**Hand-over: standard-size digital servo for radio-controlled models**

I visited a components maker for the radio-control trade. They want a digital position servo for larger helicopters and aircraft, 30,000 a year. They run their own lines and toolroom, so tooling that pays back over a few years is welcome. It sells as a premium item: performance comes before cost.

**Performance**
- 0.88 N m at stall on 4.8 V, and 60° in 0.16 s unloaded.
- 60° each side of neutral under command. No fault may let the arm turn right round.
- A steady 22 N along a 2 mm pushrod, attached 13.5 mm from the output axis. Arm and pushrod fitting are supplied with the servo.
- It must survive a jammed linkage for 3 s.
- Pilots feel slop: no more than 1° of free play at the output shaft.

**What it fits**
- A tray opening of 41 x 21 mm, with four 2.1 mm wood screws on 49 x 10.4 mm centres.
- At most 27 mm below the tray's top face and 28 mm above it, everything included.
- Owners keep their existing arms: 25-tooth spline, 5.9 mm across, with an M3 screw.
- Power and signal come from the receiver through a keyed three-way plug of 2.54 mm pitch on a 300 mm lead. The signal is a 1 to 2 ms pulse every 20 ms. The lead leaves at one short end, near the base.

**Mass**
- No more than 65 g with arm and mounting hardware.

**Conditions**
- Constant engine vibration, dust and some oily residue. No rain or immersion.
- Crashes and jams wear the insides. Owners must be able to replace the moving drive parts at home with a screwdriver and no press.

How it is made, and what is bought in, is open.

The designer's answer:

**What the arm asks of the motor**

At 13.5 mm, 0.88 N m is 65 N along the pushrod. The steady 22 N is 0.30 N m, a third of stall. Sixty degrees in 0.16 s is 62.5 rpm.

A 17 x 17 mm coreless motor gives 6.3 mN m at 2.3 A. Lead and bridge resistance cut the stall current to about 2 A, so 5.5 mN m remains. With about 10% lost in each of four meshes, 65% gets through. The ratio needed is 0.88 / (0.0055 x 0.65) = 246. At 247.5 the motor turns 15,500 rpm for 62.6 rpm at the arm, so one ratio serves both torque and speed, with nothing to spare. A coreless rotor also has little inertia, which suits constant small corrections.

**Four stages in a 20 mm wide case**

Three stages would need about 6.3 to 1 each. The last wheel can be only 17 mm across inside the walls, so a 12-tooth pinion would have module 0.22 and a root radius of 1.1 mm. Round a 2 mm pin that leaves 0.1 mm of metal. Four stages of 10:60, 12:50, 10:36 and 12:33 let the module grow with the load, through 0.25, 0.3, 0.4 and 0.5.

The motor stands upright under a deck. Laid across the case, its 17 mm plus a 1.7 mm pinion exceeds the 18.1 mm inside, and it would need a right-angle gear.

All shafts lie on the long centre line. Gears 1 and 3 share a centre pin. Gear 2's axis falls 0.55 mm from the motor's. It can't step aside, because its 15.4 mm wheel has only 1.2 mm to spare on each side. A moulded bridge over the motor pinion therefore carries the second pin, and gear 2 is hollow underneath to cover the bridge.

**Tooth loads and gear materials**

Stall torques up the train are 5.5 mN m, then 0.03, 0.11, 0.36 and 0.88 N m. Divided by the pinions' pitch radii, the tooth loads are 4.4, 17, 55 and 120 N.

- Gear 1 turns at 2,580 rpm. It is moulded in glass-filled nylon, which is light and quiet. At stall its pinion's teeth see about 17 / (1.9 x 0.3) x 2.7 = 80 MPa, against some 100 for the moist material, and less when warm.
- Wheels 2 and 3 are hobbed brass, pressed on steel pinions. The 42CrMo4 is cut ready-hardened to 30 HRC, so no later heat treatment distorts the bores.
- The output gear is 7075-T6 aluminium. Its tooth carries 120 / (4.45 x 0.5) = 54 MPa, or about 145 MPa with a form factor of 2.7. Brass would add about 6 g on a volume of 1.1 cm³, twice the mass margin.

All pinions are profile-shifted against undercut. The third mesh uses a 25° pressure angle to ease the brass flanks. Teeth are thinned most in the fast stages, where play costs the output least.

**Holding the output shaft straight**

The rod pulls 10.65 mm above the upper bearing's centre, and the bearings stand 9 mm apart. The rod alone puts 65 x 19.65 / 9 = 142 N on the upper one; tooth load can bring it to about 177 N. A plain bush at a friction of 0.15 would lose 177 N x 3 mm x 0.15 = 0.08 N m, 9% of stall. Two 6 x 10 x 2.5 ball bearings avoid that.

The lower bearing hides in the gear's underside, on a hollow spigot of the deck. It carries at most 77 N from the rod and 93 N from the teeth. At 170 N and 3.45 mm above the deck, the spigot sees about 35 MPa, or some 70 at its sharp foot, against the same 100; fatigue there has to be worked out.

**Knowing where the arm is, and stopping it**

A potentiometer under the deck sends its shaft up through the spigot into a nylon key in the output gear. It reads the arm itself, at power-up too. A sensor on the motor would need a homing move and would miss the gears' play.

The potentiometer turns 220°, so stops at 95° each side of neutral protect it. A 2.2 mm pin on the gear meets buttressed ribs under the roof. At 5.9 mm radius it takes 149 N at stall. With the contact centred 1.35 mm above the gear, it bends at about 190 MPa. Brass yields near 300 MPa and would give way at 1.6 times stall, so the pin is hardened bearing steel.

**A nylon shell in three pieces**

Upper case, middle case and cover are moulded in PA6-GF30 with 1.1 mm walls; the volume should pay for the moulds. They weigh about 12 g. Aluminium would double that and bring the servo to about 74 g. Draft widens the middle case to 20.3 x 40.3 mm at its lower seam. Lips locate the seams, and four 2 x 28 screws from below clamp all three pieces.

The gear pins are hardened bearing steel, ground to 1.99 mm. The centre pin is pressed into a brass bush in the deck, the second into the bridge. Both slip into brass bushes under the roof.

Nitrile grommets isolate the lugs. Plated eyelets inside them stop the mounting screws after 0.3 mm of squeeze.

**Electronics and lead**

One 0.8 mm board lies in the cover, soldered to the motor's tabs and held between ribs and a foam pad. It carries the controller, a 3.3 V regulator and a 4 A H-bridge. The controller limits a reversal to 2.6 A and cuts the drive back after 3 s of stall. By then the winding has taken 2² x 2.1 x 3 = 25 J, about 33 K in a 2 g rotor, if all of it is taken as copper. An open wiper reads beyond the stops, and the controller brakes.

Three wires join board and potentiometer. The flat lead leaves through a rubber relief trapped in the lower seam.

**The arm and its rod fitting**

The nylon horn goes on the spline by hand and is held by an M3 screw. A nickel-plated brass connector swivels in it and clamps the rod with a set screw.

**Assembly and home repair**

Pins go into the middle case first, then motor, potentiometer, board and relief from below. The case then stays upright. Gears 1 and 2 drop on, then the output gear with the potentiometer centred, then gear 3, whose wheel overlaps the output gear. The upper case is lowered over them, and the cover and four screws close it.

For repair, the bearings are pressed by their outer rings only; the inner rings slip with 0.005 mm of play. The roof lifts off and the gears come out by hand. The same screws hold the cover, so the owner must keep it in place meanwhile.

**Check against the brief**

- Stall torque: not shown yet. 5.5 mN m x 247.5 x 0.65 = 0.88 N m has no margin for the guessed 65%. The efficiency is to be tested; if it is lower, the motor must be stronger.
- Speed: missed from a standstill. Full speed alone takes 0.16 s per 60°, with no time to start. The run-up must be worked out, and a faster motor ordered to cover it. The drag of the gears is to be tested.
- Travel: met for the 60° each side. Missed against turning right round: of the stops at 95°, only the pin is shown to hold, and at stall torque only. The controller's 35° margin guards them from a blow at full speed; if the controller itself fails, they may not hold, and that is to be tested. The ribs and the pin's seat must outlast gear 1's nylon teeth, so that these shear first; their size has to be worked out.
- Steady 22 N: met only if the gears pass 63%. It needs 0.297 N m, or 297 / (247.5 x 0.65) = 1.85 mN m at the motor. One rated for 1.8 mN m would miss it by about 2%, so the motor is ordered for a steady 1.9 mN m, which gives 1.9 x 247.5 x 0.65 = 306 N mm, or 0.306 N m; it may cost more. If the gears pass less than about 63%, the rating must rise further, since a higher ratio would miss the speed. Winding temperature is to be tested.
- Jam for 3 s: open. The winding's 33 K adds to its working heat, so the maker's limit is needed. Gear 1's warm strength has to be worked out, and a stronger plastic chosen if it falls short. A jam struck at full speed adds the rotor's own energy to the gears' load, and is to be tested. Repeated hard stalls will mark the flanks of wheel 3, which is a wear part.
- Free play: met by gauging every servo. It is 0.6° nominal, but with the last two centre distances 0.06 mm wide it reaches about 1.1°. The last mesh can close by only 0.03 / (2 tan 20°) = 0.04 mm, less than the moulded seats may wander, so a few units will run tight. A final current test on each servo finds them. The same station gauges the play at the shaft, and any servo over 1° goes back to be rebuilt with other parts, at some cost in labour.
- Tray opening: met by the case, with 0.33 mm a side. The rubber relief stands 5.2 mm out at the front and must be bent through first; to be tested.
- Screw pattern, spline, rod, plug and lead exit: met, by 49 x 10.4 mm, 25 teeth on 5.9 mm with M3, a 2.1 mm rod hole, three keyed ways at 2.54 mm, and an exit 4.1 mm above the base. The lead is bought 300 mm long.
- Pulse signal: to be tested, with the controller's firmware.
- Heights: met, 24 mm of the 27 below the tray face and 25.1 mm of the 28 above it, to the connector's top.
- Mass: met, 62 g of the 65, of which the lead's three cores are 3 g. The board's chips, not counted, weigh under 0.1 g each.
- Vibration: to be tested.
- Dust and oil: to be tested. There are no seals; the 0.15 mm gap round the shaft is packed with grease.
- Home repair: met, with spares sold complete. Wheels 2 and 3 come on their pinions, and the output gear with its stop pin, key and lower bearing. The motor is soldered to the board, and its pinion and the upper ball bearing are pressed in place, so an owner can't change these singly. The middle case is therefore sold complete with pins, motor, pinion, potentiometer, board and lead, and the upper case with its bearing and bushes in. That costs the owner more than a motor or a bearing alone; the play with a new case is to be tested.
- Cost: not costed.

The model that follows doesn't have the faster motor or the stronger ribs and pin's seat yet. They must be settled before it is released; the play gauge is needed only when the line starts, and the spare sets when sales do.

design.py (build123d, millimetres) builds the pieces and their assembly, and ends with product, the parts list, where each made piece names the folder of its shop programs. Its other words: bodies: what moves as one, the first standing still; joins: how the copies of a body hold; joints: a tree, each at 0 in the pose drawn; stops: copies that meet at the end of a range; couples: gears, screws, belts and cables; cables: drawn only; order: each copy with the way it comes from, and how far; show: about six seconds of the product at work; hosted: borne by the machine named in part_of; part_of: the larger machine; yearly: how many are made in a year; spec: the ratings, loads, sizes and flows of such a product; drives: what moves each axis; tools: tool points with their payload; tolerances: datums, sizes and fits that matter, by piece. Part 1 of 2:

FILE: design.py
"""Standard-size digital RC servo: coreless motor, four spur stages, twin ball bearings, 0.88 N m at 4.8 V."""
from functools import cache
from math import acos, asin, cos, degrees, pi, radians, sin, sqrt, tan
from typing import NamedTuple

from build123d import *


class Teeth(NamedTuple):
    module: float
    count: int
    shift: float
    thinning: float
    topping: float = 0
    pressure: float = 20
    dedendum: float = 1.25

    @property
    def pitch(self):
        return self.module * self.count / 2

    @property
    def tip(self):
        return self.pitch + self.module * (1 + self.shift - self.topping)

    @property
    def root(self):
        return self.pitch - self.module * (self.dedendum - self.shift)


# Gear train, 247.5 : 1
# The teeth are thinned most in the fast stages, where it costs the output least; the output has 0.4 deg of backlash, 0.6 with the pins' play.
MOTOR_PINION, WHEEL_1 = Teeth(0.25, 10, 0.45, 0.02, topping=0.05, dedendum=1.4), Teeth(0.25, 60, -0.45, 0.04)
PINION_1, WHEEL_2 = Teeth(0.3, 12, 0.4, 0, dedendum=1.35), Teeth(0.3, 50, -0.4, 0.09)  # the nylon teeth keep their full thickness
PINION_2, WHEEL_3 = Teeth(0.4, 10, 0.3, 0.02, topping=0.08, pressure=25), Teeth(0.4, 36, -0.05, 0.02, pressure=25)  # 25 deg eases the brass flanks
PINION_3, OUTPUT_WHEEL = Teeth(0.5, 12, 0.3, 0.015), Teeth(0.5, 33, -0.3, 0.015, topping=0.2)  # tips cut back to clear the walls by 0.3
OUTPUT_Y = -9.8
CENTRE_Y = OUTPUT_Y + PINION_3.pitch + OUTPUT_WHEEL.pitch
SECOND_Y = CENTRE_Y + PINION_1.pitch + WHEEL_2.pitch
MOTOR_Y = CENTRE_Y + MOTOR_PINION.pitch + WHEEL_1.pitch
CENTRE_ZONE, SEAT_ZONE = 0.1, 0.115  # position zones of the centre pin's seats and of the other moulded seats
BORE_ZONE, TURNED_ZONE = 0.04, 0.02  # position zones of the bores in gear 1 and in gear 2
NEUTRAL, OFF_NEUTRAL, TRAVEL = -90, -36, 95
ARM_ANGLE = NEUTRAL + OFF_NEUTRAL

# Case
WIDTH, LENGTH, CORNER, WALL, DRAFT = 20, 40, 1.2, 1.1, 0.5
LOWER_SEAM, UPPER_SEAM = 3.5, 22.6
SHOULDER_FRONT, SHOULDER_REAR, SHOULDER_Z, SHOULDER_FRONT_Y = 31.7, 30.9, 34.8, -16
ROOF_Z, ROOF_WIDTH, ROOF_FRONT_Y, ROOF_STEP_Y, ROOF_STEP_Z, ROOF_EDGE = 35.1, 17.6, -16.9, -18.3, 33.5, 0.25
FLAT_Z, FLAT_WIDTH, FLAT_FRONT_Y, FLAT_REAR_Y = 35.6, 17.2, 1.8, 14.7
LABEL_W, LABEL_L, LABEL_T, LABEL_R, LABEL_Y = 15.8, 10.8, 0.15, 0.5, 8.4
BOSS_Z, BOSS_FOOT_D, BOSS_TOP_D, PIN_BOSS_D = 37, 13.8, 11, 3.8
BOSS_HOLE_D = 6.3  # a narrow gap round the shaft, packed with grease under the horn's hub, keeps dirt from the bearing
LUG_Z, LUG_T, LUG_WIDTH, LUG_SPAN = 25.4, 2.4, 17.6, 55.4
MOUNT_X, MOUNT_Y, MOUNT_HOLE_D, MOUNT_THROAT = 10.4, 49, 4.3, 3.3  # standard-size servo mounting pattern
SCREW_X, SCREW_Y, SCREW_D, SCREW_L, SCREW_SEAT, SCREW_BOSS_D = 15.4, 35.4, 2, 28, 1.1, 3.8
DECK_UNDER, DECK_Z, FLOOR, LIP_T, LIP_H, LIP_PLAY = 20.5, 22.4, 0.9, 0.8, 0.9, 0.04
BRIDGE_D, BRIDGE_UNDER, BRIDGE_Z, THRUST_D, THRUST_Z = 7.8, 24.2, 26.5, 3, 26.8
BRIDGE_OPEN_Y = CENTRE_Y + WHEEL_1.tip + 0.1  # gear 1 drops past the bridge
STOP_RIB_Z, STOP_RIB_R, STOP_RIB_T, STOP_CUP, BUTTRESS_L = 30.9, 5.3, 1.5, 0.5, 3.9

# Pins and bushes. Each pin is pressed at its foot, and is a close slip fit in its gears and in its bush under the roof.
PIN_D, PIN_PLAY, PIN_EDGE, BORE_EDGE = 2, 0.01, 0.3, 0.15  # pins sized to the smallest reamer
PIN_SEAT_D, DECK_BUSH_BORE = 1.97, 1.98  # the pins' seats in nylon and in brass
GEAR_1_BORE = 2.01  # nylon runs with more play than steel
END_PLAY, ROOF_PLAY, PIN_FLOAT = 0.05, 0.1, 0.1  # under each gear, over each stack, and over each pin
BUSH_D, BUSH_H, BUSH_EDGE, BUSH_PRESS, BUSH_PROUD, SECOND_PIN_Z = 3, 1.5, 0.15, 0.03, 0.15, 24.9
DECK_BUSH_Z = DECK_Z + BUSH_PROUD - BUSH_H

# Gears, from the deck upward
GEAR_1_Z, WHEEL_1_T, GEAR_1_H, WEB_1_SUNK, MARK_D, MARK_R = DECK_BUSH_Z + BUSH_H + END_PLAY, 1, 3.4, 0.15, 1.4, 4.6
GEAR_3_Z, PINION_3_L, WHEEL_3_T, SHANK_3_D = GEAR_1_Z + GEAR_1_H + END_PLAY, 4.75, 2.4, 4.5
GEARS_TOP = GEAR_3_Z + PINION_3_L + WHEEL_3_T
ROOF_BUSH_Z = GEARS_TOP + ROOF_PLAY
WHEEL_2_Z, WHEEL_2_T = 23.9, 1.9  # as wide as the room between gears 1 and 3, to spread the load on the nylon pinion
HUB_2_D, HUB_2_H, HUB_2_EDGE, HOLLOW_2_D, SHANK_2_D = 10.4, 4.6, 0.4, 8.6, 3.2
SHANK_PRESS, BORE_RELIEF_D = 0.01, 2.1  # on the shanks before the knurl raises its crests by about 0.1; the bore under the thin one
PINION_2_Z = THRUST_Z + END_PLAY
SHANK_2_L = WHEEL_2_Z + HUB_2_H - PINION_2_Z
PINION_2_H = GEARS_TOP - PINION_2_Z
MOTOR_PINION_Z, MOTOR_PINION_H, MOTOR_PINION_BORE, KNURL_RISE = 22.2, 1.7, 1, 0.01
PINS_TOP = ROOF_BUSH_Z + BUSH_H - PIN_FLOAT
CENTRE_PIN_L, SECOND_PIN_L = PINS_TOP - DECK_BUSH_Z, PINS_TOP - SECOND_PIN_Z

# Output gear; heights from the underside of its hub
BEARING_ID, BEARING_OD, BEARING_T = 6, 10, 2.5  # MR106
POCKET_PRESS, ROOF_PRESS, SEAT_PLAY = 0.006, 0.02, 0.005  # the outer rings are pressed; the inner rings slip on shaft and spigot
OUTPUT_Z, OUTPUT_HUB_D, OUTPUT_HUB_H, OUTPUT_WHEEL_TOP = 25, 11.8, 0.9, 5.5
SHOULDER_D, SHOULDER_TOP, SEAT_TOP, NECK_D, SPLINE_FOOT, OUTPUT_H = 6.8, 8.5, 11.9, 5, 12.8, 16.4
POCKET_H, RELIEF_D, RELIEF_H, OUTPUT_PLAY = 2.1, 8.6, 2.4, 0.1
SPLINE_D, SPLINE_ROOT_D, SPLINE_COUNT, SPLINE_ROOT_R = 5.9, 5.45, 25, 0.25  # 25T servo spline, a 90 deg V serration
SPLINE_APEX = SPLINE_ROOT_D / 2 - SPLINE_ROOT_R * (sqrt(2) - 1)
HORN_THREAD_D, HORN_THREAD_L = 3, 6.5
STOP_R, STOP_D, STOP_PRESS, STOP_IN, STOP_OUT, STOP_EDGE = 5.9, 2.2, 0.02, 2.5, 2.3, 0.2
KEY_L, KEY_W, KEY_H, BLADE_T, KEY_PLAY, KEY_EDGE, CRUSH_D, CRUSH = 5.8, 3.4, 2, 1.5, 0.08, 0.3, 0.5, 0.03
KEY_FLAT_X = KEY_L / 2 - 0.55  # a flat on one end keeps the gate's stub off the socket's wall
LOWER_BEARING_Z, UPPER_BEARING_Z = OUTPUT_Z + POCKET_H - BEARING_T, OUTPUT_Z + SHOULDER_TOP + OUTPUT_PLAY

# Motor, potentiometer and board
MOTOR_D, MOTOR_L, MOTOR_PILOT_D, MOTOR_SHAFT_D, MOTOR_SCREW_X, MOTOR_TAB_X = 17, 17, 6, 1.5, 11.4, 11
MOTOR_PILOT_H, MOTOR_PILOT_PLAY, MOTOR_SCREW_Z = 1.2, 0.01, DECK_Z - 0.5
POT_W, POT_H, POT_PILOT_D, POT_SHAFT_D, POT_EAR_Y, POT_EAR_T, POT_TAB_Y = 11, 6, 4, 3, 8, 0.8, -6.3
BOARD_Z, BOARD_T, BOARD_W, BOARD_FRONT_Y, BOARD_REAR_Y, BOARD_NOTCH_R = 2.7, 0.8, 16, -17.6, 18, 2.9
LEAD_PAD_PITCH, LEAD_PAD_Y, POT_PAD_PITCH, POT_PAD_Y, POT_PAD_HOLE, MOTOR_PAD_HOLE = 1.6, -15.5, 2.2, -12.2, 0.7, 1.1
FOAM_W, FOAM_L, FOAM_T, FOAM_R, FOAM_Y, FOAM_SEAT = 12, 8, 2, 1, -11, 0.5  # squeezed by 35% between cover and board

# Lead
LEAD_Z, CORE_D = 4.1, 1.2
LEAD_SLOT, LEAD_NOTCH = (3.4, 1.05), (5.2, 2.55)  # the slot grips the lead, and the notch of the case squeezes the neck round it
RELIEF_TIP_Y, RELIEF_ROOT, RELIEF_TIP, RELIEF_NECK, RELIEF_FLANGE = -25.4, (5.8, 4), (5.2, 3), (5.2, 2.8), (6.8, 4, 1)
RELIEF_COLLAR = (6.4, 4.4, 0.7)
PLUG_AT, PLUG_L, PLUG_W, PLUG_T, PLUG_PITCH = (24, -48), 14, 8, 2.7, 2.54  # J-type receiver plug

# Horn and pushrod connector
HORN_Z, HORN_HUB_D, ARM_UNDER, ARM_T, ARM_ROOT_D, ARM_TIP_D, ARM_HOLE_R = 37.7, 8.4, 2.9, 2, 10, 5.2, 17
RING_D, RING_H, COUNTERBORE_D, HORN_FLOOR = 7.1, 0.6, 6.1, 0.9
GUSSET_COUNT, GUSSET_T, GUSSET_R, LINK_HOLE_D = 8, 0.5, 4.6, 1.8
LINK_R, BARREL_D, BARREL_H, WAIST_D, WAIST_FROM, WAIST_TO, ROD_D, ROD_Z = 13.5, 5.3, 5.9, 4.6, 1.1, 3.7, 2.1, 2.4  # for a 2 mm pushrod
WASHER_D, WASHER_T, STUD_D, STUD_THREAD_D, STUD_THREAD_L, SET_SCREW_D, SET_SCREW_DEPTH = 6.5, 0.5, 3, 2, 3.6, 3, 4.2
STUD_PLAY, STUD_END_PLAY, STUD_RUN_OUT, STUD_LEAD_IN = 0.04, 0.15, 0.9, 0.2  # the nut's washer centres on the run-out and seats on the stud
STUD_L = ARM_T + WASHER_T + STUD_END_PLAY
NUT_WASHER_T, NUT_H, NUT_RING_H, SET_SCREW_L = 1, 1.6, 0.6, 2.5
ARM_TOP = HORN_Z + ARM_UNDER + ARM_T
NUT_Z = ARM_TOP + WASHER_T - STUD_L - NUT_WASHER_T
SOCKET_H = OUTPUT_Z + OUTPUT_H - HORN_Z

# Grommets, about their holes
GROMMET_IN, GROMMET_OUT, GROMMET_BACK, GROMMET_END, GROMMET_H = 3.9, 4.6, 2.9, 4.2, 4.6
EYELET_D, EYELET_BORE, EYELET_FLANGE_D, EYELET_T, EYELET_L, EYELET_GRIP = 3, 2.3, 5, 0.35, 4.3, 0.3
LUG_MID = LUG_Z + LUG_T / 2

CORNERS = [(-1, -1), (1, -1), (-1, 1), (1, 1)]
ON_FLOOR = (Align.CENTER, Align.CENTER, Align.MIN)
HANGING = (Align.CENTER, Align.CENTER, Align.MAX)
FROM_BELOW = Rot(180, 0, 0)
FLARE = 2 * (UPPER_SEAM - LOWER_SEAM) * tan(radians(DRAFT))  # the middle case widens downward by its draft


def level(z):
    return Plane.XY.offset(z)


def polar(radius, angle):
    return radius * cos(radians(angle)), radius * sin(radians(angle))


def top_edges(part):
    return part.edges().group_by(Axis.Z)[-1]


@cache
def gear_outline(teeth):
    """Involute spur gear, with a tooth on +X."""
    alpha, pitch = radians(teeth.pressure), teeth.pitch
    base = pitch * cos(alpha)
    thickness = teeth.module * (pi / 2 + 2 * teeth.shift * tan(alpha)) - teeth.thinning

    def half(radius):
        angle = acos(min(base / radius, 1))
        return degrees(thickness / (2 * pitch) + tan(alpha) - alpha - tan(angle) + angle)

    fillet_top, step = teeth.root + 0.3 * teeth.module, 360 / teeth.count
    foot = max(base, fillet_top)
    flank = (foot, (foot + teeth.tip) / 2, teeth.tip)
    with BuildLine() as tooth:
        for side in (-1, 1):
            ThreePointArc(*(polar(r, side * half(r)) for r in flank))
            if foot > fillet_top:
                Line(polar(fillet_top, side * half(foot)), polar(foot, side * half(foot)))
        ThreePointArc(*(polar(teeth.tip, side * half(teeth.tip)) for side in (-1, 0, 1)))
        ThreePointArc(polar(fillet_top, half(foot)), polar(teeth.root, step / 2), polar(fillet_top, step - half(foot)))
    with BuildSketch() as outline:
        make_face([edge.rotate(Axis.Z, k * step) for k in range(teeth.count) for edge in tooth.edges()])
    return outline.sketch


@cache
def spline_outline():
    """The serration, with a groove on +X."""
    with BuildSketch() as groove:
        Polygon((SPLINE_APEX, 0), (SPLINE_APEX + 0.35, -0.35), (SPLINE_APEX + 0.35, 0.35), align=None)
        fillet(groove.vertices().sort_by(Axis.X)[0], SPLINE_ROOT_R)
    with BuildSketch() as outline:
        Circle(SPLINE_D / 2)
        with PolarLocations(0, SPLINE_COUNT):
            add(groove.sketch, mode=Mode.SUBTRACT)
    return outline.sketch


def cross_recess(top, span, depth):
    """Cross recess of a screw head whose crown is at top."""
    with BuildPart() as recess:
        for turn in (0, 90):
            with BuildSketch(level(top)):
                Rectangle(span, span / 4, rotation=turn)
            with BuildSketch(level(top - depth)):
                Rectangle(span / 2.5, span / 5, rotation=turn)
            loft()
        with Locations((0, 0, top)):
            Cone(span / 7, span / 3.6, depth, align=HANGING)
    return recess.part


@cache
def case_body(inset=0):
    """The upper case below its shoulders; with an inset, the room inside."""
    with BuildPart() as body:
        with BuildSketch(level(UPPER_SEAM)):
            RectangleRounded(WIDTH - 2 * inset, LENGTH - 2 * inset, max(CORNER - inset, 0.5))
        if not inset:
            extrude(amount=LUG_Z - UPPER_SEAM)
            extrude(body.faces().sort_by(Axis.Z)[-1], amount=BOSS_Z - LUG_Z, taper=DRAFT)
        else:
            extrude(amount=BOSS_Z - UPPER_SEAM, taper=DRAFT)
        with BuildSketch(Plane.YZ) as side:
            end, drop = LENGTH / 2, 1.15 * inset
            front_slope = (SHOULDER_Z - SHOULDER_FRONT) / (end + SHOULDER_FRONT_Y)
            Polygon((-end - 1, UPPER_SEAM), (end + 1, UPPER_SEAM), (end + 1, SHOULDER_REAR - 0.2 - drop), (CENTRE_Y, SHOULDER_Z - 0.8 * inset),
                    (SHOULDER_FRONT_Y + 0.5 * inset, SHOULDER_Z - 0.8 * inset), (-end - 1, SHOULDER_FRONT - front_slope - drop), align=None)
            fillet(side.vertices().group_by(Axis.Y)[-1], 2)
        extrude(amount=WIDTH, both=True, mode=Mode.INTERSECT)
        if not inset:
            crown = [e for f in body.faces() if f.normal_at().Z > 0.5 for e in f.edges()]
            fillet([e for e in crown if crown.count(e) == 1], 0.6)
    return body.part


@cache
def gear_room():
    """What the upper case leaves free above the deck."""
    with BuildPart() as room:
        add(case_body(WALL))
        with BuildSketch(level(LUG_Z)):
            with Locations((0, (CENTRE_Y + FLAT_REAR_Y) / 2 - 0.2)):
                RectangleRounded(FLAT_WIDTH - 1.2, FLAT_REAR_Y - CENTRE_Y - 0.4, 0.5)
        extrude(amount=FLAT_Z - LABEL_T - WALL - LUG_Z, taper=DRAFT)
    return room.part


def corner_posts(d, foot, top):
    """Bosses round the four case screws, run out into the corners."""
    with BuildPart() as posts:
        for x, y in CORNERS:
            with BuildSketch(level(foot)):
                with Locations((x * (SCREW_X + d) / 2, y * (SCREW_Y + d) / 2)):
                    RectangleRounded(2 * d, 2 * d, d / 2)
            extrude(amount=top - foot, taper=-DRAFT)
    return posts.part


def lug_outline():
    with BuildSketch() as outline:
        Rectangle(LUG_WIDTH, LUG_SPAN)
        chamfer(outline.vertices(), 0.8)
        with GridLocations(MOUNT_X, MOUNT_Y, 2, 2):
            Circle(MOUNT_HOLE_D / 2, mode=Mode.SUBTRACT)
        with GridLocations(MOUNT_X, LUG_SPAN, 2, 2):
            Rectangle(MOUNT_THROAT, LUG_SPAN - MOUNT_Y, mode=Mode.SUBTRACT)  # open ends take the grommets
    return outline.sketch


@cache
def make_upper_case():
    with BuildPart() as roof:
        with BuildSketch(Plane.YZ):
            Polygon((ROOF_STEP_Y - 0.2, SHOULDER_FRONT), (FLAT_FRONT_Y + 0.4, SHOULDER_FRONT), (FLAT_FRONT_Y + 0.4, ROOF_Z), (ROOF_FRONT_Y, ROOF_Z),
                    (ROOF_STEP_Y, ROOF_STEP_Z), align=None)
        extrude(amount=ROOF_WIDTH / 2, both=True)
        fillet([e for e in roof.edges() if e.center().Y < FLAT_FRONT_Y and e.center().Z > SHOULDER_FRONT], ROOF_EDGE)
    with BuildPart() as flat:
        with BuildSketch(level(SHOULDER_REAR)):
            with Locations((0, (FLAT_FRONT_Y + FLAT_REAR_Y) / 2 + 0.2)):
                RectangleRounded(FLAT_WIDTH + 1.2, FLAT_REAR_Y - FLAT_FRONT_Y + 2.8, 0.7)
        with BuildSketch(level(FLAT_Z)):
            with Locations((0, (FLAT_FRONT_Y + FLAT_REAR_Y) / 2)):
                RectangleRounded(FLAT_WIDTH, FLAT_REAR_Y - FLAT_FRONT_Y, 0.7)
        loft()
        fillet(top_edges(flat), 0.3)
        with Locations((0, CENTRE_Y, FLAT_Z)):
            boss = Cylinder(PIN_BOSS_D / 2, 1, align=HANGING, mode=Mode.PRIVATE)
        add(boss.fillet(0.2, top_edges(boss)))
    with BuildPart() as case:
        add(case_body())
        add(roof.part)
        add(flat.part)
        with Locations((0, OUTPUT_Y, ROOF_Z)):
            Cone(BOSS_FOOT_D / 2, BOSS_TOP_D / 2, BOSS_Z - ROOF_Z, align=ON_FLOOR)
        fillet(top_edges(case), 0.4)
        with BuildSketch(level(FLAT_Z)):
            with Locations((0, LABEL_Y)):
                RectangleRounded(LABEL_W + 0.2, LABEL_L + 0.2, LABEL_R)
        extrude(amount=-LABEL_T, mode=Mode.SUBTRACT)
        extrude(level(LUG_Z) * lug_outline(), amount=LUG_T)
        with Locations((0, 0, LUG_Z + LUG_T)), GridLocations(0, MOUNT_Y - 3, 1, 2):
            Hole(1, 0.1)  # round witness marks between the grommets
        add(gear_room(), mode=Mode.SUBTRACT)
        # Screw bosses, tied into the corners
        add(corner_posts(SCREW_BOSS_D, UPPER_SEAM, BOSS_Z) & gear_room())
        with Locations((0, 0, UPPER_SEAM)), GridLocations(SCREW_X, SCREW_Y, 2, 2):
            Cone(0.86, 0.79, SCREW_SEAT + SCREW_L + 0.6 - UPPER_SEAM, align=ON_FLOOR, mode=Mode.SUBTRACT)
        # Seats of the upper bearing and the pin bushes
        with Locations((0, OUTPUT_Y, UPPER_BEARING_Z)):
            Cylinder(BEARING_OD / 2 + WALL, 1, align=ON_FLOOR)
            Cylinder((BEARING_OD - ROOF_PRESS) / 2, BEARING_T, align=ON_FLOOR, mode=Mode.SUBTRACT)
            Cone(BEARING_OD / 2 + 0.3, (BEARING_OD - ROOF_PRESS) / 2, 0.3, align=ON_FLOOR, mode=Mode.SUBTRACT)
            Cylinder(RELIEF_D / 2, BEARING_T + 0.15, align=ON_FLOOR, mode=Mode.SUBTRACT)
            Cylinder(BOSS_HOLE_D / 2, BOSS_Z, align=ON_FLOOR, mode=Mode.SUBTRACT)
        with Locations((0, CENTRE_Y, ROOF_BUSH_Z + BUSH_PROUD), (0, SECOND_Y, ROOF_BUSH_Z + BUSH_PROUD)):
            Cylinder(BUSH_D / 2 + WALL, BUSH_H - BUSH_PROUD, align=ON_FLOOR)
            Cylinder((BUSH_D - BUSH_PRESS) / 2, BUSH_H - BUSH_PROUD, align=ON_FLOOR, mode=Mode.SUBTRACT)
        # Stop ribs, each with a cup for the stop pin and a buttress behind it
        for side in (-1, 1):
            with BuildSketch(level(STOP_RIB_Z)):
                with Locations(Location((0, OUTPUT_Y), NEUTRAL + side * TRAVEL)):
                    face, behind = side * (STOP_D / 2 - STOP_CUP), (Align.MIN, Align.MIN if side > 0 else Align.MAX)
                    with Locations((STOP_RIB_R, face)):
                        Rectangle(WIDTH / 2 - STOP_RIB_R - 0.5, STOP_RIB_T, align=behind)
                        Rectangle(WALL + 0.3, BUTTRESS_L, align=behind)
                    with Locations((STOP_R, 0)):
                        Circle((STOP_D + STOP_PRESS) / 2, mode=Mode.SUBTRACT)
            extrude(amount=ROOF_Z - 1 - STOP_RIB_Z)
    return case.part


@cache
def motor_room():
    """What the middle case leaves free below the deck."""
    with BuildPart() as room:
        with BuildSketch(level(LOWER_SEAM)):
            RectangleRounded(WIDTH + FLARE - 2 * WALL, LENGTH + FLARE - 2 * WALL, 0.5)
        extrude(amount=DECK_UNDER - LOWER_SEAM, taper=DRAFT)
        fillet(top_edges(room), 0.3)
    return room.part


def motor_seat():
    """The bore for the motor's pilot and pinion; its draft closes on the pilot's rim."""
    slope, height = tan(radians(DRAFT)), BRIDGE_UNDER - DECK_UNDER
    mouth = (MOTOR_PILOT_D + MOTOR_PILOT_PLAY) / 2 + slope * MOTOR_PILOT_H
    with BuildPart() as seat:
        with Locations((0, MOTOR_Y, DECK_UNDER)):
            Cone(mouth, mouth - slope * height, height, align=ON_FLOOR)
            Cone(mouth + 0.3, mouth - 0.1, 0.4, align=ON_FLOOR)
    return seat.part


@cache
def make_middle_case():
    with BuildPart() as case:
        with BuildSketch(level(LOWER_SEAM)):
            RectangleRounded(WIDTH + FLARE, LENGTH + FLARE, CORNER + FLARE / 2)
        extrude(amount=UPPER_SEAM - LOWER_SEAM, taper=DRAFT)
        chamfer(top_edges(case), 0.12)
        with BuildSketch(level(DECK_Z)):
            RectangleRounded(WIDTH - 2 * WALL - 2 * LIP_T - LIP_PLAY, LENGTH - 2 * WALL - 2 * LIP_T - LIP_PLAY, 1)
            with GridLocations(SCREW_X, SCREW_Y, 2, 2):
                Circle(SCREW_BOSS_D / 2 + 0.1, mode=Mode.SUBTRACT)
        extrude(amount=1, mode=Mode.SUBTRACT)
        add(motor_room(), mode=Mode.SUBTRACT)
        # Lips that locate the upper case
        with BuildSketch(level(UPPER_SEAM)):
            with GridLocations(0, LENGTH - 2 * WALL - LIP_T - LIP_PLAY, 1, 2):
                Rectangle(SCREW_X - SCREW_BOSS_D - 0.4, LIP_T)
            with GridLocations(WIDTH - 2 * WALL - LIP_T - LIP_PLAY, 25, 2, 2):
                Rectangle(LIP_T, 6)
        extrude(amount=LIP_H)
        chamfer(top_edges(case), 0.25)
        # Screw tubes in the corners, 0.2 clear of the motor's can
        add(corner_posts(SCREW_BOSS_D, LOWER_SEAM, DECK_Z) & motor_room())
        with Locations((0, 0, (LOWER_SEAM + UPPER_SEAM) / 2)), GridLocations(SCREW_X, SCREW_Y, 2, 2):
            Cone(SCREW_D / 2 + 0.04, SCREW_D / 2 + 0.13, 10, align=ON_FLOOR, mode=Mode.SUBTRACT)
            Cone(SCREW_D / 2 + 0.13, SCREW_D / 2 + 0.04, 10, align=HANGING, mode=Mode.SUBTRACT)
        # Ribs that close the motor well and hold the board down
        with BuildSketch(level(LOWER_SEAM)):
            with Locations((0, MOTOR_Y - 6.6), (0, OUTPUT_Y - 1)), GridLocations(WIDTH - 3.6, 0, 2, 1):
                Rectangle(2.6, 0.85)
        extrude(amount=DECK_UNDER - LOWER_SEAM, taper=-DRAFT)
        # Bridge over the motor pinion, open toward gear 1, with the seat of the second pin and a thrust boss for its gear
        with BuildSketch(level(DECK_Z)):
            with Locations((0, SECOND_Y)):
                Circle(BRIDGE_D / 2)
            with Locations((0, BRIDGE_OPEN_Y)):
                Rectangle(BRIDGE_D, BRIDGE_D, align=(Align.CENTER, Align.MAX), mode=Mode.SUBTRACT)
        extrude(amount=BRIDGE_Z - DECK_Z, taper=DRAFT)
        with Locations((0, SECOND_Y, THRUST_Z)):
            Cylinder(THRUST_D / 2, THRUST_Z - BRIDGE_Z, align=HANGING)
            Cylinder(PIN_SEAT_D / 2, THRUST_Z - SECOND_PIN_Z, align=HANGING, mode=Mode.SUBTRACT)
        # Seats of the motor, its screws and the centre pin's bush
        add(motor_seat(), mode=Mode.SUBTRACT)
        with Locations((0, MOTOR_Y, MOTOR_SCREW_Z)), GridLocations(MOTOR_SCREW_X, 0, 2, 1):
            Cylinder(0.9, MOTOR_SCREW_Z - DECK_UNDER, align=HANGING, mode=Mode.SUBTRACT)
            Cylinder(1.75, DECK_Z - MOTOR_SCREW_Z, align=ON_FLOOR, mode=Mode.SUBTRACT)
        with Locations((0, CENTRE_Y, DECK_BUSH_Z)):
            Cylinder((BUSH_D - BUSH_PRESS) / 2, BUSH_H, align=ON_FLOOR, mode=Mode.SUBTRACT)
        # Hollow spigot of the lower bearing; its shoulder is cut back to clear gear 1
        with Locations((0, OUTPUT_Y, DECK_Z)):
            Cylinder(SHOULDER_D / 2, LOWER_BEARING_Z - DECK_Z, align=ON_FLOOR)
        with Locations((0, CENTRE_Y, DECK_Z)):
            Cylinder(WHEEL_1.tip + 0.4, LOWER_BEARING_Z - DECK_Z, align=ON_FLOOR, mode=Mode.SUBTRACT)
        with BuildSketch(Plane.XZ.offset(-OUTPUT_Y)):
            top, seat = LOWER_BEARING_Z + BEARING_T, (BEARING_ID - SEAT_PLAY) / 2
            Polygon((0, DECK_Z), (seat, DECK_Z), (seat, top - 0.3), (seat - 0.2, top), (0, top), align=None)
        revolve(axis=Axis((0, OUTPUT_Y, 0), (0, 0, 1)))
        with Locations((0, OUTPUT_Y, DECK_UNDER)):
            Cone(POT_PILOT_D / 2 + 0.06, POT_PILOT_D / 2 - 0.01, top - DECK_UNDER, align=ON_FLOOR, mode=Mode.SUBTRACT)
        # Boss for the potentiometer's screw
        with Locations((0, OUTPUT_Y + POT_EAR_Y, DECK_UNDER - POT_H + POT_EAR_T)):
            Cone(2, 2.06, POT_H - POT_EAR_T, align=ON_FLOOR)
            Cone(0.85, 0.79, POT_H - POT_EAR_T + 1.1, align=ON_FLOOR, mode=Mode.SUBTRACT)
        with Locations((0, -LENGTH / 2, LEAD_Z)):
            Box(LEAD_NOTCH[0], 2.4, LEAD_NOTCH[1], mode=Mode.SUBTRACT)
    return case.part


@cache
def cover_room():
    with BuildPart() as room:
        with BuildSketch(level(LOWER_SEAM)):
            RectangleRounded(WIDTH + FLARE - 2 * WALL, LENGTH + FLARE - 2 * WALL, 0.8)
        extrude(amount=FLOOR - LOWER_SEAM, taper=2)
        fillet(room.edges().group_by(Axis.Z)[0], 0.5)
    return room.part


@cache
def make_bottom_cover():
    with BuildPart() as cover:
        with BuildSketch(level(LOWER_SEAM)):
            RectangleRounded(WIDTH + FLARE, LENGTH + FLARE, CORNER + FLARE / 2)
        extrude(amount=-LOWER_SEAM, taper=1)
        fillet(cover.edges().group_by(Axis.Z)[0], 1)
        chamfer(top_edges(cover), 0.12)
        add(cover_room(), mode=Mode.SUBTRACT)
        # Screw bosses and counterbores
        with Locations((0, 0, FLOOR)), GridLocations(SCREW_X, SCREW_Y, 2, 2):
            bosses = Cylinder(BOARD_NOTCH_R - 0.4, LOWER_SEAM - FLOOR, align=ON_FLOOR, mode=Mode.PRIVATE)
        add(bosses & cover_room())
        with GridLocations(SCREW_X, SCREW_Y, 2, 2):
            Cylinder(1.75, SCREW_SEAT, align=ON_FLOOR, mode=Mode.SUBTRACT)
            Cone(SCREW_D / 2 + 0.15, SCREW_D / 2 + 0.1, LOWER_SEAM, align=ON_FLOOR, mode=Mode.SUBTRACT)
        # Seat of the board pad, and locating lips
        with BuildSketch(level(FLOOR)):
            with Locations((0, FOAM_Y)):
                RectangleRounded(FOAM_W + 1, FOAM_L + 1, FOAM_R + 0.5)
        extrude(amount=FOAM_SEAT)
        lips = WIDTH + FLARE - 2 * WALL - LIP_T - 0.1
        with Locations((0, -3.6, FLOOR)), GridLocations(lips, 0, 2, 1):
            Box(LIP_T, 13.2, LOWER_SEAM + LIP_H - FLOOR, align=ON_FLOOR)
        with Locations((0, -3.6, FLOOR)), GridLocations(lips + 0.6, 0, 2, 1):
            Box(LIP_T, 13.2, LOWER_SEAM - FLOOR, align=ON_FLOOR)
        with Locations((0, -LENGTH / 2, LEAD_Z)):
            Box(LEAD_NOTCH[0], 2.4, LEAD_NOTCH[1], mode=Mode.SUBTRACT)
    return cover.part


def make_board_pad():
    with BuildPart() as pad:
        with BuildSketch():
            RectangleRounded(FOAM_W, FOAM_L, FOAM_R)
        extrude(amount=FOAM_T)
    return pad.part


def make_label():
    with BuildPart() as label:
        with BuildSketch():
            RectangleRounded(LABEL_W, LABEL_L, LABEL_R)
        extrude(amount=LABEL_T)
    return label.part


def make_motor_pinion():
    with BuildPart() as pinion:
        extrude(gear_outline(MOTOR_PINION), amount=MOTOR_PINION_H)
        with Locations(FROM_BELOW):
            CounterSinkHole(MOTOR_PINION_BORE / 2, MOTOR_PINION_BORE / 2 + 0.1, counter_sink_angle=90)
    return pinion.part


@cache
def make_gear_1():
    with BuildPart() as gear:
        extrude(gear_outline(WHEEL_1), amount=WHEEL_1_T)
        with BuildSketch(level(WHEEL_1_T)):
            Circle(WHEEL_1.root - 0.4)
            Circle(PINION_1.tip + 0.5, mode=Mode.SUBTRACT)
        extrude(amount=-WEB_1_SUNK, mode=Mode.SUBTRACT)
        with Locations((0, 0, WHEEL_1_T - WEB_1_SUNK)), PolarLocations(MARK_R, 6):
            Hole(MARK_D / 2, 0.05)  # ejector marks
        extrude(level(WHEEL_1_T) * gear_outline(PINION_1), amount=GEAR_1_H - WHEEL_1_T)
        with Locations(FROM_BELOW):
            CounterSinkHole(GEAR_1_BORE / 2, PIN_D / 2 + BORE_EDGE, counter_sink_angle=90)
    return gear.part


def make_wheel_2():
    with BuildPart() as wheel:
        extrude(gear_outline(WHEEL_2), amount=WHEEL_2_T)
        Cylinder(HUB_2_D / 2, HUB_2_H, align=ON_FLOOR)
        chamfer(top_edges(wheel), HUB_2_EDGE)
        Cylinder(HOLLOW_2_D / 2, HUB_2_H - SHANK_2_L, align=ON_FLOOR, mode=Mode.SUBTRACT)  # covers the bridge
        Hole(SHANK_2_D / 2)
    return wheel.part


def pinion_on_shank(teeth, length, shank_d, shank_l):
    with BuildPart() as pinion:
        Cylinder((shank_d + SHANK_PRESS) / 2, shank_l, align=ON_FLOOR)  # knurled
        chamfer(pinion.edges().group_by(Axis.Z)[0], 0.15)
        extrude(level(shank_l) * gear_outline(teeth), amount=length)
        with Locations((0, 0, shank_l + length)):
            CounterSinkHole(PIN_D / 2, PIN_D / 2 + BORE_EDGE, counter_sink_angle=90)
    return pinion.part


def make_pinion_2():
    with BuildPart() as pinion:
        add(pinion_on_shank(PINION_2, PINION_2_H - SHANK_2_L, SHANK_2_D, SHANK_2_L))
        Cylinder(BORE_RELIEF_D / 2, SHANK_2_L, align=ON_FLOOR, mode=Mode.SUBTRACT)  # the wheel's grip can't pinch the pin
    return pinion.part


def make_pinion_3():
    return pinion_on_shank(PINION_3, PINION_3_L, SHANK_3_D, WHEEL_3_T)


def make_wheel_3():
    with BuildPart() as wheel:
        extrude(gear_outline(WHEEL_3), amount=WHEEL_3_T)
        Hole(SHANK_3_D / 2)
    return wheel.part


@cache
def make_output_gear():
    with BuildPart() as gear:
        with BuildSketch(Plane.XZ):
            seat = (BEARING_ID - SEAT_PLAY) / 2
            Polygon((BEARING_OD / 2 + 0.2, 0), (OUTPUT_HUB_D / 2, 0), (OUTPUT_HUB_D / 2, OUTPUT_HUB_H), (SHOULDER_D / 2 + 2, OUTPUT_HUB_H),
                    (SHOULDER_D / 2 + 2, OUTPUT_WHEEL_TOP), (SHOULDER_D / 2, OUTPUT_WHEEL_TOP), (SHOULDER_D / 2, SHOULDER_TOP), (seat, SHOULDER_TOP),
                    (seat, SEAT_TOP - 0.3), (seat - 0.2, SEAT_TOP), (NECK_D / 2, SEAT_TOP), (NECK_D / 2, SPLINE_FOOT), (0, SPLINE_FOOT), (0, 0), align=None)
        revolve()
        extrude(level(OUTPUT_HUB_H) * gear_outline(OUTPUT_WHEEL), amount=OUTPUT_WHEEL_TOP - OUTPUT_HUB_H)
        extrude(level(SPLINE_FOOT) * spline_outline(), amount=OUTPUT_H - SPLINE_FOOT)
        with BuildSketch(Plane.XZ):
            r = SPLINE_D / 2
            Polygon((r - 0.3, OUTPUT_H), (r + 0.1, OUTPUT_H - 0.4), (r + 0.1, OUTPUT_H), align=None)
        revolve(mode=Mode.SUBTRACT)
        # Seat of the lower bearing and socket of the key
        Cylinder((BEARING_OD - POCKET_PRESS) / 2, POCKET_H, align=ON_FLOOR, mode=Mode.SUBTRACT)
        Cone(BEARING_OD / 2 + 0.2, (BEARING_OD - POCKET_PRESS) / 2, 0.2, align=ON_FLOOR, mode=Mode.SUBTRACT)
        Cylinder(RELIEF_D / 2, RELIEF_H, align=ON_FLOOR, mode=Mode.SUBTRACT)
        with BuildSketch(level(RELIEF_H)):
            SlotOverall(KEY_L, KEY_W)
        extrude(amount=KEY_H, mode=Mode.SUBTRACT)
        with Locations((0, 0, OUTPUT_H)):
            Hole(HORN_THREAD_D / 2, HORN_THREAD_L)
            Hole(1.25, HORN_THREAD_L + 1.2)
        with Locations((STOP_R, 0, OUTPUT_WHEEL_TOP)):
            Hole(STOP_D / 2, STOP_IN)
            Hole(STOP_D / 2 - 0.1, STOP_IN + 0.5)
    return gear.part


def plain_pin(d, length, edge):
    with BuildPart() as pin:
        Cylinder(d / 2, length, align=ON_FLOOR)
        chamfer(pin.edges().filter_by(GeomType.CIRCLE), edge)
    return pin.part


def make_stop_pin():
    # Its lower end is knurled before hardening
    return plain_pin(STOP_D + STOP_PRESS, STOP_IN + STOP_OUT, STOP_EDGE)


def make_centre_pin():
    return plain_pin(PIN_D - PIN_PLAY, CENTRE_PIN_L, PIN_EDGE)


def make_second_pin():
    return plain_pin(PIN_D - PIN_PLAY, SECOND_PIN_L, PIN_EDGE)


def knurled_bush(bore):
    # Knurled outside
    with BuildPart() as bush:
        add(plain_pin(BUSH_D, BUSH_H, BUSH_EDGE))
        with Locations((0, 0, BUSH_H)):
            CounterSinkHole(bore / 2, bore / 2 + BORE_EDGE, counter_sink_angle=90)
    return bush.part


def make_pin_bush():
    return knurled_bush(PIN_D)


def make_deck_bush():
    return knurled_bush(DECK_BUSH_BORE)


@cache
def make_pot_key():
    """Crush ribs, outside and in the slot, take all play out of the feedback."""
    with BuildPart() as key:
        with BuildSketch():
            SlotOverall(KEY_L - KEY_PLAY, KEY_W - KEY_PLAY)
            with Locations((KEY_FLAT_X, 0)):
                Rectangle(KEY_L, KEY_W, align=(Align.MIN, Align.CENTER), mode=Mode.SUBTRACT)
            Rectangle(POT_SHAFT_D + 0.2, BLADE_T + KEY_PLAY, mode=Mode.SUBTRACT)
            with GridLocations(KEY_L - KEY_W - CRUSH_D, KEY_W + 2 * CRUSH - CRUSH_D, 2, 2):
                Circle(CRUSH_D / 2)
            with GridLocations(KEY_L - KEY_W - CRUSH_D, BLADE_T - 2 * CRUSH + CRUSH_D, 2, 2):
                Circle(CRUSH_D / 2)
        extrude(amount=KEY_H)
        # Lead-ins for the blade below and for the gear's socket above
        with BuildSketch():
            Rectangle(POT_SHAFT_D + 2 * KEY_EDGE, BLADE_T + 2 * KEY_EDGE)
        extrude(amount=1.5 * KEY_EDGE, taper=45, mode=Mode.SUBTRACT)
        with BuildSketch(level(KEY_H)):
            SlotOverall(KEY_L - 2 * KEY_EDGE, KEY_W - 2 * KEY_EDGE)
        extrude(amount=-KEY_H, taper=-45, mode=Mode.INTERSECT)
    return key.part


def make_board():
    with BuildPart() as board:
        with BuildSketch():
            with Locations((0, (BOARD_FRONT_Y + BOARD_REAR_Y) / 2)):
                Rectangle(BOARD_W, BOARD_REAR_Y - BOARD_FRONT_Y)
            with GridLocations(SCREW_X, SCREW_Y, 2, 2):
                Circle(BOARD_NOTCH_R, mode=Mode.SUBTRACT)
            with Locations((0, MOTOR_Y)), GridLocations(MOTOR_TAB_X, 0, 2, 1):
                Circle(MOTOR_PAD_HOLE / 2, mode=Mode.SUBTRACT)
            with Locations((0, POT_PAD_Y)), GridLocations(POT_PAD_PITCH, 0, 3, 1):
                Circle(POT_PAD_HOLE / 2, mode=Mode.SUBTRACT)
        extrude(amount=BOARD_T)
    return board.part


@cache
def make_strain_relief():
    """Along Y, from the outer face of the case wall."""
    with BuildPart() as relief:
        with BuildSketch(Plane.XZ):
            RectangleRounded(*RELIEF_ROOT, 0.5)
        with BuildSketch(Plane.XZ.offset(-RELIEF_TIP_Y - (LENGTH + FLARE) / 2)):
            RectangleRounded(*RELIEF_TIP, 0.5)
        loft()
        with BuildSketch(Plane.XZ):
            RectangleRounded(*RELIEF_COLLAR[:2], 0.7)
        extrude(amount=RELIEF_COLLAR[2])
        Box(RELIEF_NECK[0], WALL + 0.1, RELIEF_NECK[1], align=(Align.CENTER, Align.MIN, Align.CENTER))
        with BuildSketch(Plane.XZ.offset(-WALL - 0.1)):
            RectangleRounded(*RELIEF_FLANGE[:2], 0.5)
        extrude(amount=-RELIEF_FLANGE[2])
        with BuildSketch(Plane.XZ):
            RectangleRounded(*LEAD_SLOT, 0.4)
        extrude(amount=10, both=True, mode=Mode.SUBTRACT)
    return relief.part


@cache
def make_horn():
    """The arm lies along +X."""
    top = ARM_UNDER + ARM_T
    with BuildPart() as gusset:
        with BuildSketch(Plane.XZ):
            foot, ring = top - 0.3, RING_D / 2 - 0.1
            Polygon((ring, foot), (GUSSET_R, foot), (GUSSET_R, top + 0.05), (ring, top + RING_H - 0.15), align=None)
        extrude(amount=GUSSET_T / 2, both=True)
    with BuildPart() as horn:
        with BuildSketch(level(ARM_UNDER)):
            Circle(ARM_ROOT_D / 2)
            lean = degrees(asin((ARM_ROOT_D - ARM_TIP_D) / 2 / ARM_HOLE_R))
            root, tip = polar(ARM_ROOT_D / 2, 90 - lean), polar(ARM_TIP_D / 2, 90 - lean)
            Polygon((root[0], -root[1]), (ARM_HOLE_R + tip[0], -tip[1]), (ARM_HOLE_R + tip[0], tip[1]), root, align=None)
            with Locations((ARM_HOLE_R, 0)):
                Circle(ARM_TIP_D / 2)
        extrude(amount=ARM_T)
        chamfer(top_edges(horn), 0.15)
        Cone(HORN_HUB_D / 2 - 0.05, HORN_HUB_D / 2, ARM_UNDER, align=ON_FLOOR)
        with Locations((0, 0, top - 0.2)):
            Cone(ARM_ROOT_D / 2 - 0.7, ARM_ROOT_D / 2 - 0.4, 0.2, align=ON_FLOOR, mode=Mode.SUBTRACT)
            Cylinder(RING_D / 2, RING_H + 0.2, align=ON_FLOOR)
        fillet(top_edges(horn), 0.15)
        with PolarLocations(0, GUSSET_COUNT, start_angle=180 / GUSSET_COUNT):
            add(gusset.part)
        with Locations((0, 0, SOCKET_H + HORN_FLOOR)):
            Cylinder(COUNTERBORE_D / 2, top, align=ON_FLOOR, mode=Mode.SUBTRACT)
        extrude(spline_outline(), amount=SOCKET_H, mode=Mode.SUBTRACT)  # size for size on the spline: it goes on by hand, and its screw holds it
        Cone(SPLINE_D / 2 + 0.2, SPLINE_D / 2 - 0.3, 0.5, align=ON_FLOOR, mode=Mode.SUBTRACT)
        Hole(HORN_THREAD_D / 2 + 0.1)
        with Locations((LINK_R, 0, top)):
            CounterSinkHole(STUD_D / 2, STUD_D / 2 + STUD_LEAD_IN, counter_sink_angle=90)  # reamed for the connector
        with Locations((ARM_HOLE_R, 0)):
            Hole(LINK_HOLE_D / 2)
    return horn.part


def make_connector():
    """Swivelling pushrod connector; the barrel stands on z = 0 and the rod lies along Y."""
    r, waist, stud, end = BARREL_D / 2, WAIST_D / 2, (STUD_D - STUD_PLAY) / 2, -STUD_L - STUD_THREAD_L
    with BuildPart() as connector:
        with BuildSketch(Plane.XZ):
            Polygon((0, end), (STUD_THREAD_D / 2 - 0.25, end), (STUD_THREAD_D / 2, end + 0.25), (STUD_THREAD_D / 2, -STUD_L), (stud, -STUD_L),
                    (stud, 0), (r - 0.2, 0), (r, 0.2), (r, WAIST_FROM - 0.2), (waist, WAIST_FROM + 0.15), (waist, WAIST_TO - 0.35), (r, WAIST_TO),
                    (r, BARREL_H - 0.3), (r - 0.3, BARREL_H), (0, BARREL_H), align=None)
        revolve()
        with Locations((0, 0, BARREL_H)):
            CounterSinkHole(SET_SCREW_D / 2, SET_SCREW_D / 2 + 0.2, SET_SCREW_DEPTH, 90)
            Hole(1.25, SET_SCREW_DEPTH + 0.9)
        with Locations((0, 0, ROD_Z)):
            Cylinder(ROD_D / 2, BARREL_D, rotation=(90, 0, 0), mode=Mode.SUBTRACT)
    return connector.part


@cache
def make_grommet():
    """A cap that slides over a corner of the lug, closed toward +X and +Y."""
    with BuildPart() as grommet:
        with BuildSketch(level(-GROMMET_H / 2)):
            with Locations(((GROMMET_OUT - GROMMET_IN) / 2, (GROMMET_END - GROMMET_BACK) / 2)):
                RectangleRounded(GROMMET_OUT + GROMMET_IN, GROMMET_END + GROMMET_BACK, 1.1)
        extrude(amount=GROMMET_H)
        fillet(top_edges(grommet) + grommet.edges().group_by(Axis.Z)[0], 0.7)
        extrude(Pos(-MOUNT_X / 2, -MOUNT_Y / 2, -LUG_T / 2) * lug_outline(), amount=LUG_T, mode=Mode.SUBTRACT)
        Hole((EYELET_D - EYELET_GRIP) / 2)
    return grommet.part


def make_eyelet():
    with BuildPart() as eyelet:
        Cylinder(EYELET_FLANGE_D / 2, EYELET_T, align=HANGING)
        Cylinder(EYELET_D / 2, EYELET_L, align=ON_FLOOR)
        Hole(EYELET_BORE / 2)
    return eyelet.part


# Bought parts


def make_motor_case():
    """Can, fixed magnet, brush cap and tabs; the face is at z = 0."""
    with BuildPart() as motor:
        Cylinder(MOTOR_D / 2, MOTOR_L, align=HANGING)
        chamfer(motor.edges().filter_by(GeomType.CIRCLE), 0.4)
        Cylinder(MOTOR_PILOT_D / 2, MOTOR_PILOT_H, align=ON_FLOOR)
        with BuildSketch(Plane.XZ):
            Polygon((2.5, -15.5), (7.4, -15.5), (7.4, -2.8), (6.2, -2.8), (6.2, -12), (2.5, -12), align=None)
            Polygon((0, -15.5), (2.5, -15.5), (2.5, -12), (0, -12), align=None)
        revolve(mode=Mode.SUBTRACT)
        Hole(MOTOR_SHAFT_D / 2 + 0.02)  # open at the rear, where the press bears on the shaft
        with GridLocations(MOTOR_SCREW_X, 0, 2, 1):
            Hole(0.8, 2.6)
        with Locations((0, 0, -MOTOR_L)), GridLocations(MOTOR_TAB_X, 0, 2, 1):
            Cylinder(0.45, BOARD_T + 0.6, align=HANGING)
    return motor.part


def make_motor_rotor():
    """Shaft, commutator and cup winding. The pinion stops on the shaft's step; the fine straight knurl under it is plain over its crests"""
    r, seat, step, rear = MOTOR_SHAFT_D / 2, MOTOR_PINION_BORE / 2 + KNURL_RISE, MOTOR_PINION_Z - DECK_UNDER, 0.3 - MOTOR_L
    top = step + MOTOR_PINION_H
    with BuildPart() as rotor:
        with BuildSketch(Plane.XZ):
            Polygon((0, rear), (r, rear), (r, -15.4), (1.5, -15.4), (1.5, -13.5), (7.2, -13.5), (7.2, -3.2), (6.4, -3.2), (6.4, -12.3),
                    (r, -12.3), (r, step), (seat, step), (seat, top - 0.3), (seat - 0.15, top), (0, top), align=None)
        revolve()
    return rotor.part


def make_pot_body():
    """The mounting face is at z = 0."""
    with BuildPart() as pot:
        with BuildSketch():
            RectangleRounded(POT_W, POT_W, 1.5)
        extrude(amount=-POT_H)
        Cylinder(POT_PILOT_D / 2, 3, align=ON_FLOOR)
        with BuildSketch(level(-POT_H)):
            with Locations((0, POT_EAR_Y - 1.5)):
                SlotCenterToCenter(3, 4.6, rotation=90)
            with Locations((0, POT_EAR_Y)):
                Circle(1.1, mode=Mode.SUBTRACT)
        extrude(amount=POT_EAR_T)
        with Locations((0, POT_TAB_Y, -2)), GridLocations(POT_PAD_PITCH, 0, 3, 1):
            Box(1.2, 0.3, POT_H - 1.5, align=HANGING)
            Box(1.2, 1.2, 0.3, align=(Align.CENTER, Align.MIN, Align.MAX))
        with Locations((0, 0, 3)):
            Hole(POT_SHAFT_D / 2 + 0.02, 6)
    return pot.part

def make_pot_shaft():
    top = OUTPUT_Z + RELIEF_H + KEY_H - 0.2 - DECK_UNDER
    with BuildPart() as shaft:
        with Locations((0, 0, -2.95)):
            Cylinder(POT_SHAFT_D / 2, top + 2.95, align=ON_FLOOR)
        with Locations((0, 0, top)), GridLocations(0, BLADE_T + 1, 1, 2):
            Box(POT_SHAFT_D, 1, KEY_H + 0.2, align=HANGING, mode=Mode.SUBTRACT)
        chamfer(top_edges(shaft), KEY_EDGE)
    return shaft.part


def ring(inner_d, outer_d, thickness, edge):
    with BuildPart() as part:
        Cylinder(outer_d / 2, thickness, align=ON_FLOOR)
        Hole(inner_d / 2)
        chamfer(part.edges().filter_by(GeomType.CIRCLE), edge)
    return part.part


def make_inner_ring():
    return ring(BEARING_ID, 7.9, BEARING_T, 0.1)


def make_outer_ring():
    return ring(8, BEARING_OD, BEARING_T, 0.1)


def make_washer():
    return ring(3.2, WASHER_D, WASHER_T, 0.08)


def make_nut_washer():
    return ring(2.2, 6, NUT_WASHER_T, 0.08)


def screw(d, length, head_d, head_h, point=0.3, flanges=()):
    """Cross-recessed pan head; flanges: diameter and height of each step of a washer head."""
    with BuildPart() as part:
        with BuildSketch(Plane.XZ):
            with BuildLine():
                Polyline((0, head_h), (0, -length), (max(d / 2 - point, 0.2), -length), (d / 2, point - length), (d / 2, 0), (head_d / 2, 0), (head_d / 2, head_h / 2))
                ThreePointArc((head_d / 2, head_h / 2), (0.39 * head_d, 0.8 * head_h), (head_d / 6, head_h))
                Line((head_d / 6, head_h), (0, head_h))
            make_face()
        revolve()
        for flange_d, flange_h in flanges:
            Cylinder(flange_d / 2, flange_h, align=ON_FLOOR)
        add(cross_recess(head_h, 0.55 * head_d, 0.8 * head_h), mode=Mode.SUBTRACT)
    return part.part


def make_case_screw():
    return screw(SCREW_D, SCREW_L, 3.2, 0.9)


def make_mounting_screw():
    return screw(2.1, 10, 3.1, 1.9, point=1.5, flanges=((5.2, 0.4), (3.7, 0.7)))


def make_horn_screw():
    return screw(HORN_THREAD_D, 6, 5.3, 1.3)


def make_motor_screw():
    return screw(1.6, 3, 3.2, 1.3, point=0.2)


def make_pot_screw():
    return screw(2, 6.5, 3.8, 1.65, point=1.6)


def make_nut():
    with BuildPart() as nut:
        with BuildSketch():
            RegularPolygon(2, 6, major_radius=False)
        extrude(amount=NUT_H)
        with Locations((0, 0, NUT_H)):
            Cone(1.9, 1.6, NUT_RING_H, align=ON_FLOOR)
        Hole(STUD_THREAD_D / 2)
    return nut.part


def make_set_screw():
    with BuildPart() as grub:
        Cylinder(SET_SCREW_D / 2, SET_SCREW_L, align=HANGING)
        chamfer(grub.edges().group_by(Axis.Z)[0], 0.35)
        with BuildSketch():
            RegularPolygon(0.75, 6, major_radius=False)
        extrude(amount=-0.8, mode=Mode.SUBTRACT)
    return grub.part


def make_plug():
    """Three sockets facing +Y, with a key along the signal side; the lead enters at y = 0."""
    with BuildPart() as plug:
        Box(PLUG_W, PLUG_L, PLUG_T, align=(Align.CENTER, Align.MIN, Align.MIN))
        chamfer(plug.edges().filter_by(Axis.Y), 0.3)
        with Locations((-PLUG_W / 2, PLUG_L - 4, PLUG_T - 0.7)):
            Box(2, 8, 0.8)
        with Locations((0, 0, PLUG_T / 2)), GridLocations(PLUG_PITCH, 0, 3, 1):
            Box(1.6, 4, 1.6, mode=Mode.SUBTRACT)
        with Locations((0, PLUG_L, PLUG_T / 2)), GridLocations(PLUG_PITCH, 0, 3, 1):
            Box(1, 12, 1, mode=Mode.SUBTRACT)
        with Locations((0, PLUG_L / 2, PLUG_T)), GridLocations(PLUG_PITCH, 0, 3, 1):
            Box(1.4, 3, 0.8, mode=Mode.SUBTRACT)
    return plug.part


def meshed(angle, teeth, mate, toward):
    """The angle of the mate, whose axis lies in the direction toward, when teeth stand at angle."""
    return (toward + 180 + (180 - teeth.count * (angle - toward)) / mate.count) % (360 / mate.count)


GEAR_3_ANGLE = meshed(ARM_ANGLE, OUTPUT_WHEEL, PINION_3, 90)
GEAR_2_ANGLE = meshed(GEAR_3_ANGLE, WHEEL_3, PINION_2, 90)
GEAR_1_ANGLE = meshed(GEAR_2_ANGLE, WHEEL_2, PINION_1, -90)
MOTOR_ANGLE = meshed(GEAR_1_ANGLE, WHEEL_1, MOTOR_PINION, 90)
LINK_X, LINK_Y = polar(LINK_R, ARM_ANGLE)[0], OUTPUT_Y + polar(LINK_R, ARM_ANGLE)[1]

if __name__ == "__main__":
    def at(y, z, angle=0):
        return Location((0, y, z), angle)

    def flipped(y, z, angle=0):
        return at(y, z, angle) * Rot(180, 0, 0)

    def link(z, angle=0):
        return Location((LINK_X, LINK_Y, z), angle)

    def mount(x, y, z):
        return Pos(x * MOUNT_X / 2, y * MOUNT_Y / 2, LUG_MID + z)

    bush, grommet, eyelet = make_pin_bush(), make_grommet(), make_eyelet()
    inner_ring, outer_ring = make_inner_ring(), make_outer_ring()
    case_screw, mounting_screw, motor_screw = make_case_screw(), make_mounting_screw(), make_motor_screw()
    assembly = Compound(children=[
        at(0, 0) * make_middle_case(),  # Middle case-1
        at(0, 0) * make_upper_case(),  # Upper case-1
        at(0, 0) * make_bottom_cover(),  # Bottom cover-1
        at(LABEL_Y, FLAT_Z - LABEL_T) * make_label(),  # Label-1
        *[Pos(x * SCREW_X / 2, y * SCREW_Y / 2) * flipped(0, SCREW_SEAT) * case_screw for x, y in CORNERS],  # Case screw
        at(CENTRE_Y, DECK_BUSH_Z) * make_deck_bush(),  # Deck bush-1
        *[flipped(y, ROOF_BUSH_Z + BUSH_H) * bush for y in (CENTRE_Y, SECOND_Y)],  # Pin bush
        at(CENTRE_Y, DECK_BUSH_Z) * make_centre_pin(),  # Centre pin-1
        at(SECOND_Y, SECOND_PIN_Z) * make_second_pin(),  # Second pin-1
        at(MOTOR_Y, DECK_UNDER) * make_motor_case(),  # Motor-1
        at(MOTOR_Y, DECK_UNDER, MOTOR_ANGLE) * make_motor_rotor(),  # Motor rotor-1
        *[Pos(x * MOTOR_SCREW_X / 2, MOTOR_Y, MOTOR_SCREW_Z) * motor_screw for x in (-1, 1)],  # Motor screw
        at(MOTOR_Y, MOTOR_PINION_Z, MOTOR_ANGLE) * make_motor_pinion(),  # Motor pinion-1
        at(CENTRE_Y, GEAR_1_Z, GEAR_1_ANGLE) * make_gear_1(),  # First gear-1
        at(SECOND_Y, WHEEL_2_Z, GEAR_2_ANGLE) * make_wheel_2(),  # Second wheel-1
        at(SECOND_Y, PINION_2_Z, GEAR_2_ANGLE) * make_pinion_2(),  # Second pinion-1
        at(CENTRE_Y, GEARS_TOP - WHEEL_3_T, GEAR_3_ANGLE) * make_wheel_3(),  # Third wheel-1
        flipped(CENTRE_Y, GEARS_TOP, GEAR_3_ANGLE) * make_pinion_3(),  # Third pinion-1
        at(OUTPUT_Y, OUTPUT_Z, ARM_ANGLE) * make_output_gear(),  # Output gear-1
        at(OUTPUT_Y, OUTPUT_Z, ARM_ANGLE) * Pos(STOP_R, 0, OUTPUT_WHEEL_TOP - STOP_IN) * make_stop_pin(),  # Stop pin-1
        at(OUTPUT_Y, LOWER_BEARING_Z) * inner_ring,  # Bearing inner ring-1
        at(OUTPUT_Y, LOWER_BEARING_Z) * outer_ring,  # Bearing outer ring-1
        at(OUTPUT_Y, UPPER_BEARING_Z) * inner_ring,  # Bearing inner ring-2
        at(OUTPUT_Y, UPPER_BEARING_Z) * outer_ring,  # Bearing outer ring-2
        at(OUTPUT_Y, OUTPUT_Z + RELIEF_H, ARM_ANGLE) * make_pot_key(),  # Potentiometer key-1
        at(OUTPUT_Y, DECK_UNDER) * make_pot_body(),  # Potentiometer-1
        at(OUTPUT_Y, DECK_UNDER, ARM_ANGLE) * make_pot_shaft(),  # Potentiometer shaft-1
        flipped(OUTPUT_Y + POT_EAR_Y, DECK_UNDER - POT_H) * make_pot_screw(),  # Potentiometer screw-1
        at(0, BOARD_Z) * make_board(),  # Board-1
        at(FOAM_Y, FLOOR + FOAM_SEAT) * make_board_pad(),  # Board pad-1
        at(-(LENGTH + FLARE) / 2, LEAD_Z) * make_strain_relief(),  # Strain relief-1
        Pos(*PLUG_AT, 0) * make_plug(),  # Plug-1
        at(OUTPUT_Y, HORN_Z, ARM_ANGLE) * make_horn(),  # Horn-1
        at(OUTPUT_Y, HORN_Z + SOCKET_H + HORN_FLOOR, ARM_ANGLE) * make_horn_screw(),  # Horn screw-1
        link(ARM_TOP + WASHER_T) * make_connector(),  # Connector-1
        link(ARM_TOP) * make_washer(),  # Washer-1
        link(NUT_Z) * make_nut_washer(),  # Nut washer-1
        link(NUT_Z) * Rot(180, 0, 0) * make_nut(),  # Nut-1
        link(ARM_TOP + WASHER_T + BARREL_H - 0.9) * make_set_screw(),  # Set screw-1
        *[mount(x, y, 0) * Rot(0 if y > 0 else 180, 0 if x > 0 else 180, 0) * grommet for x, y in CORNERS],  # Grommet
        *[mount(x, y, -GROMMET_H / 2) * eyelet for x, y in CORNERS],  # Eyelet
        *[mount(x, y, GROMMET_H / 2) * Rot(0, 0, 20 * x + 35 * y) * mounting_screw for x, y in CORNERS],  # Mounting screw
    ])

UP, DOWN = [0, 0, 1], [0, 0, -1]
NYLON, BRASS, RUBBER = "PA6-GF30", "brass C360", "rubber NBR"
PINION_STEEL = "alloy steel 42CrMo4"  # cut as sold, hardened and tempered to 30 HRC, so the reamed bores stay true
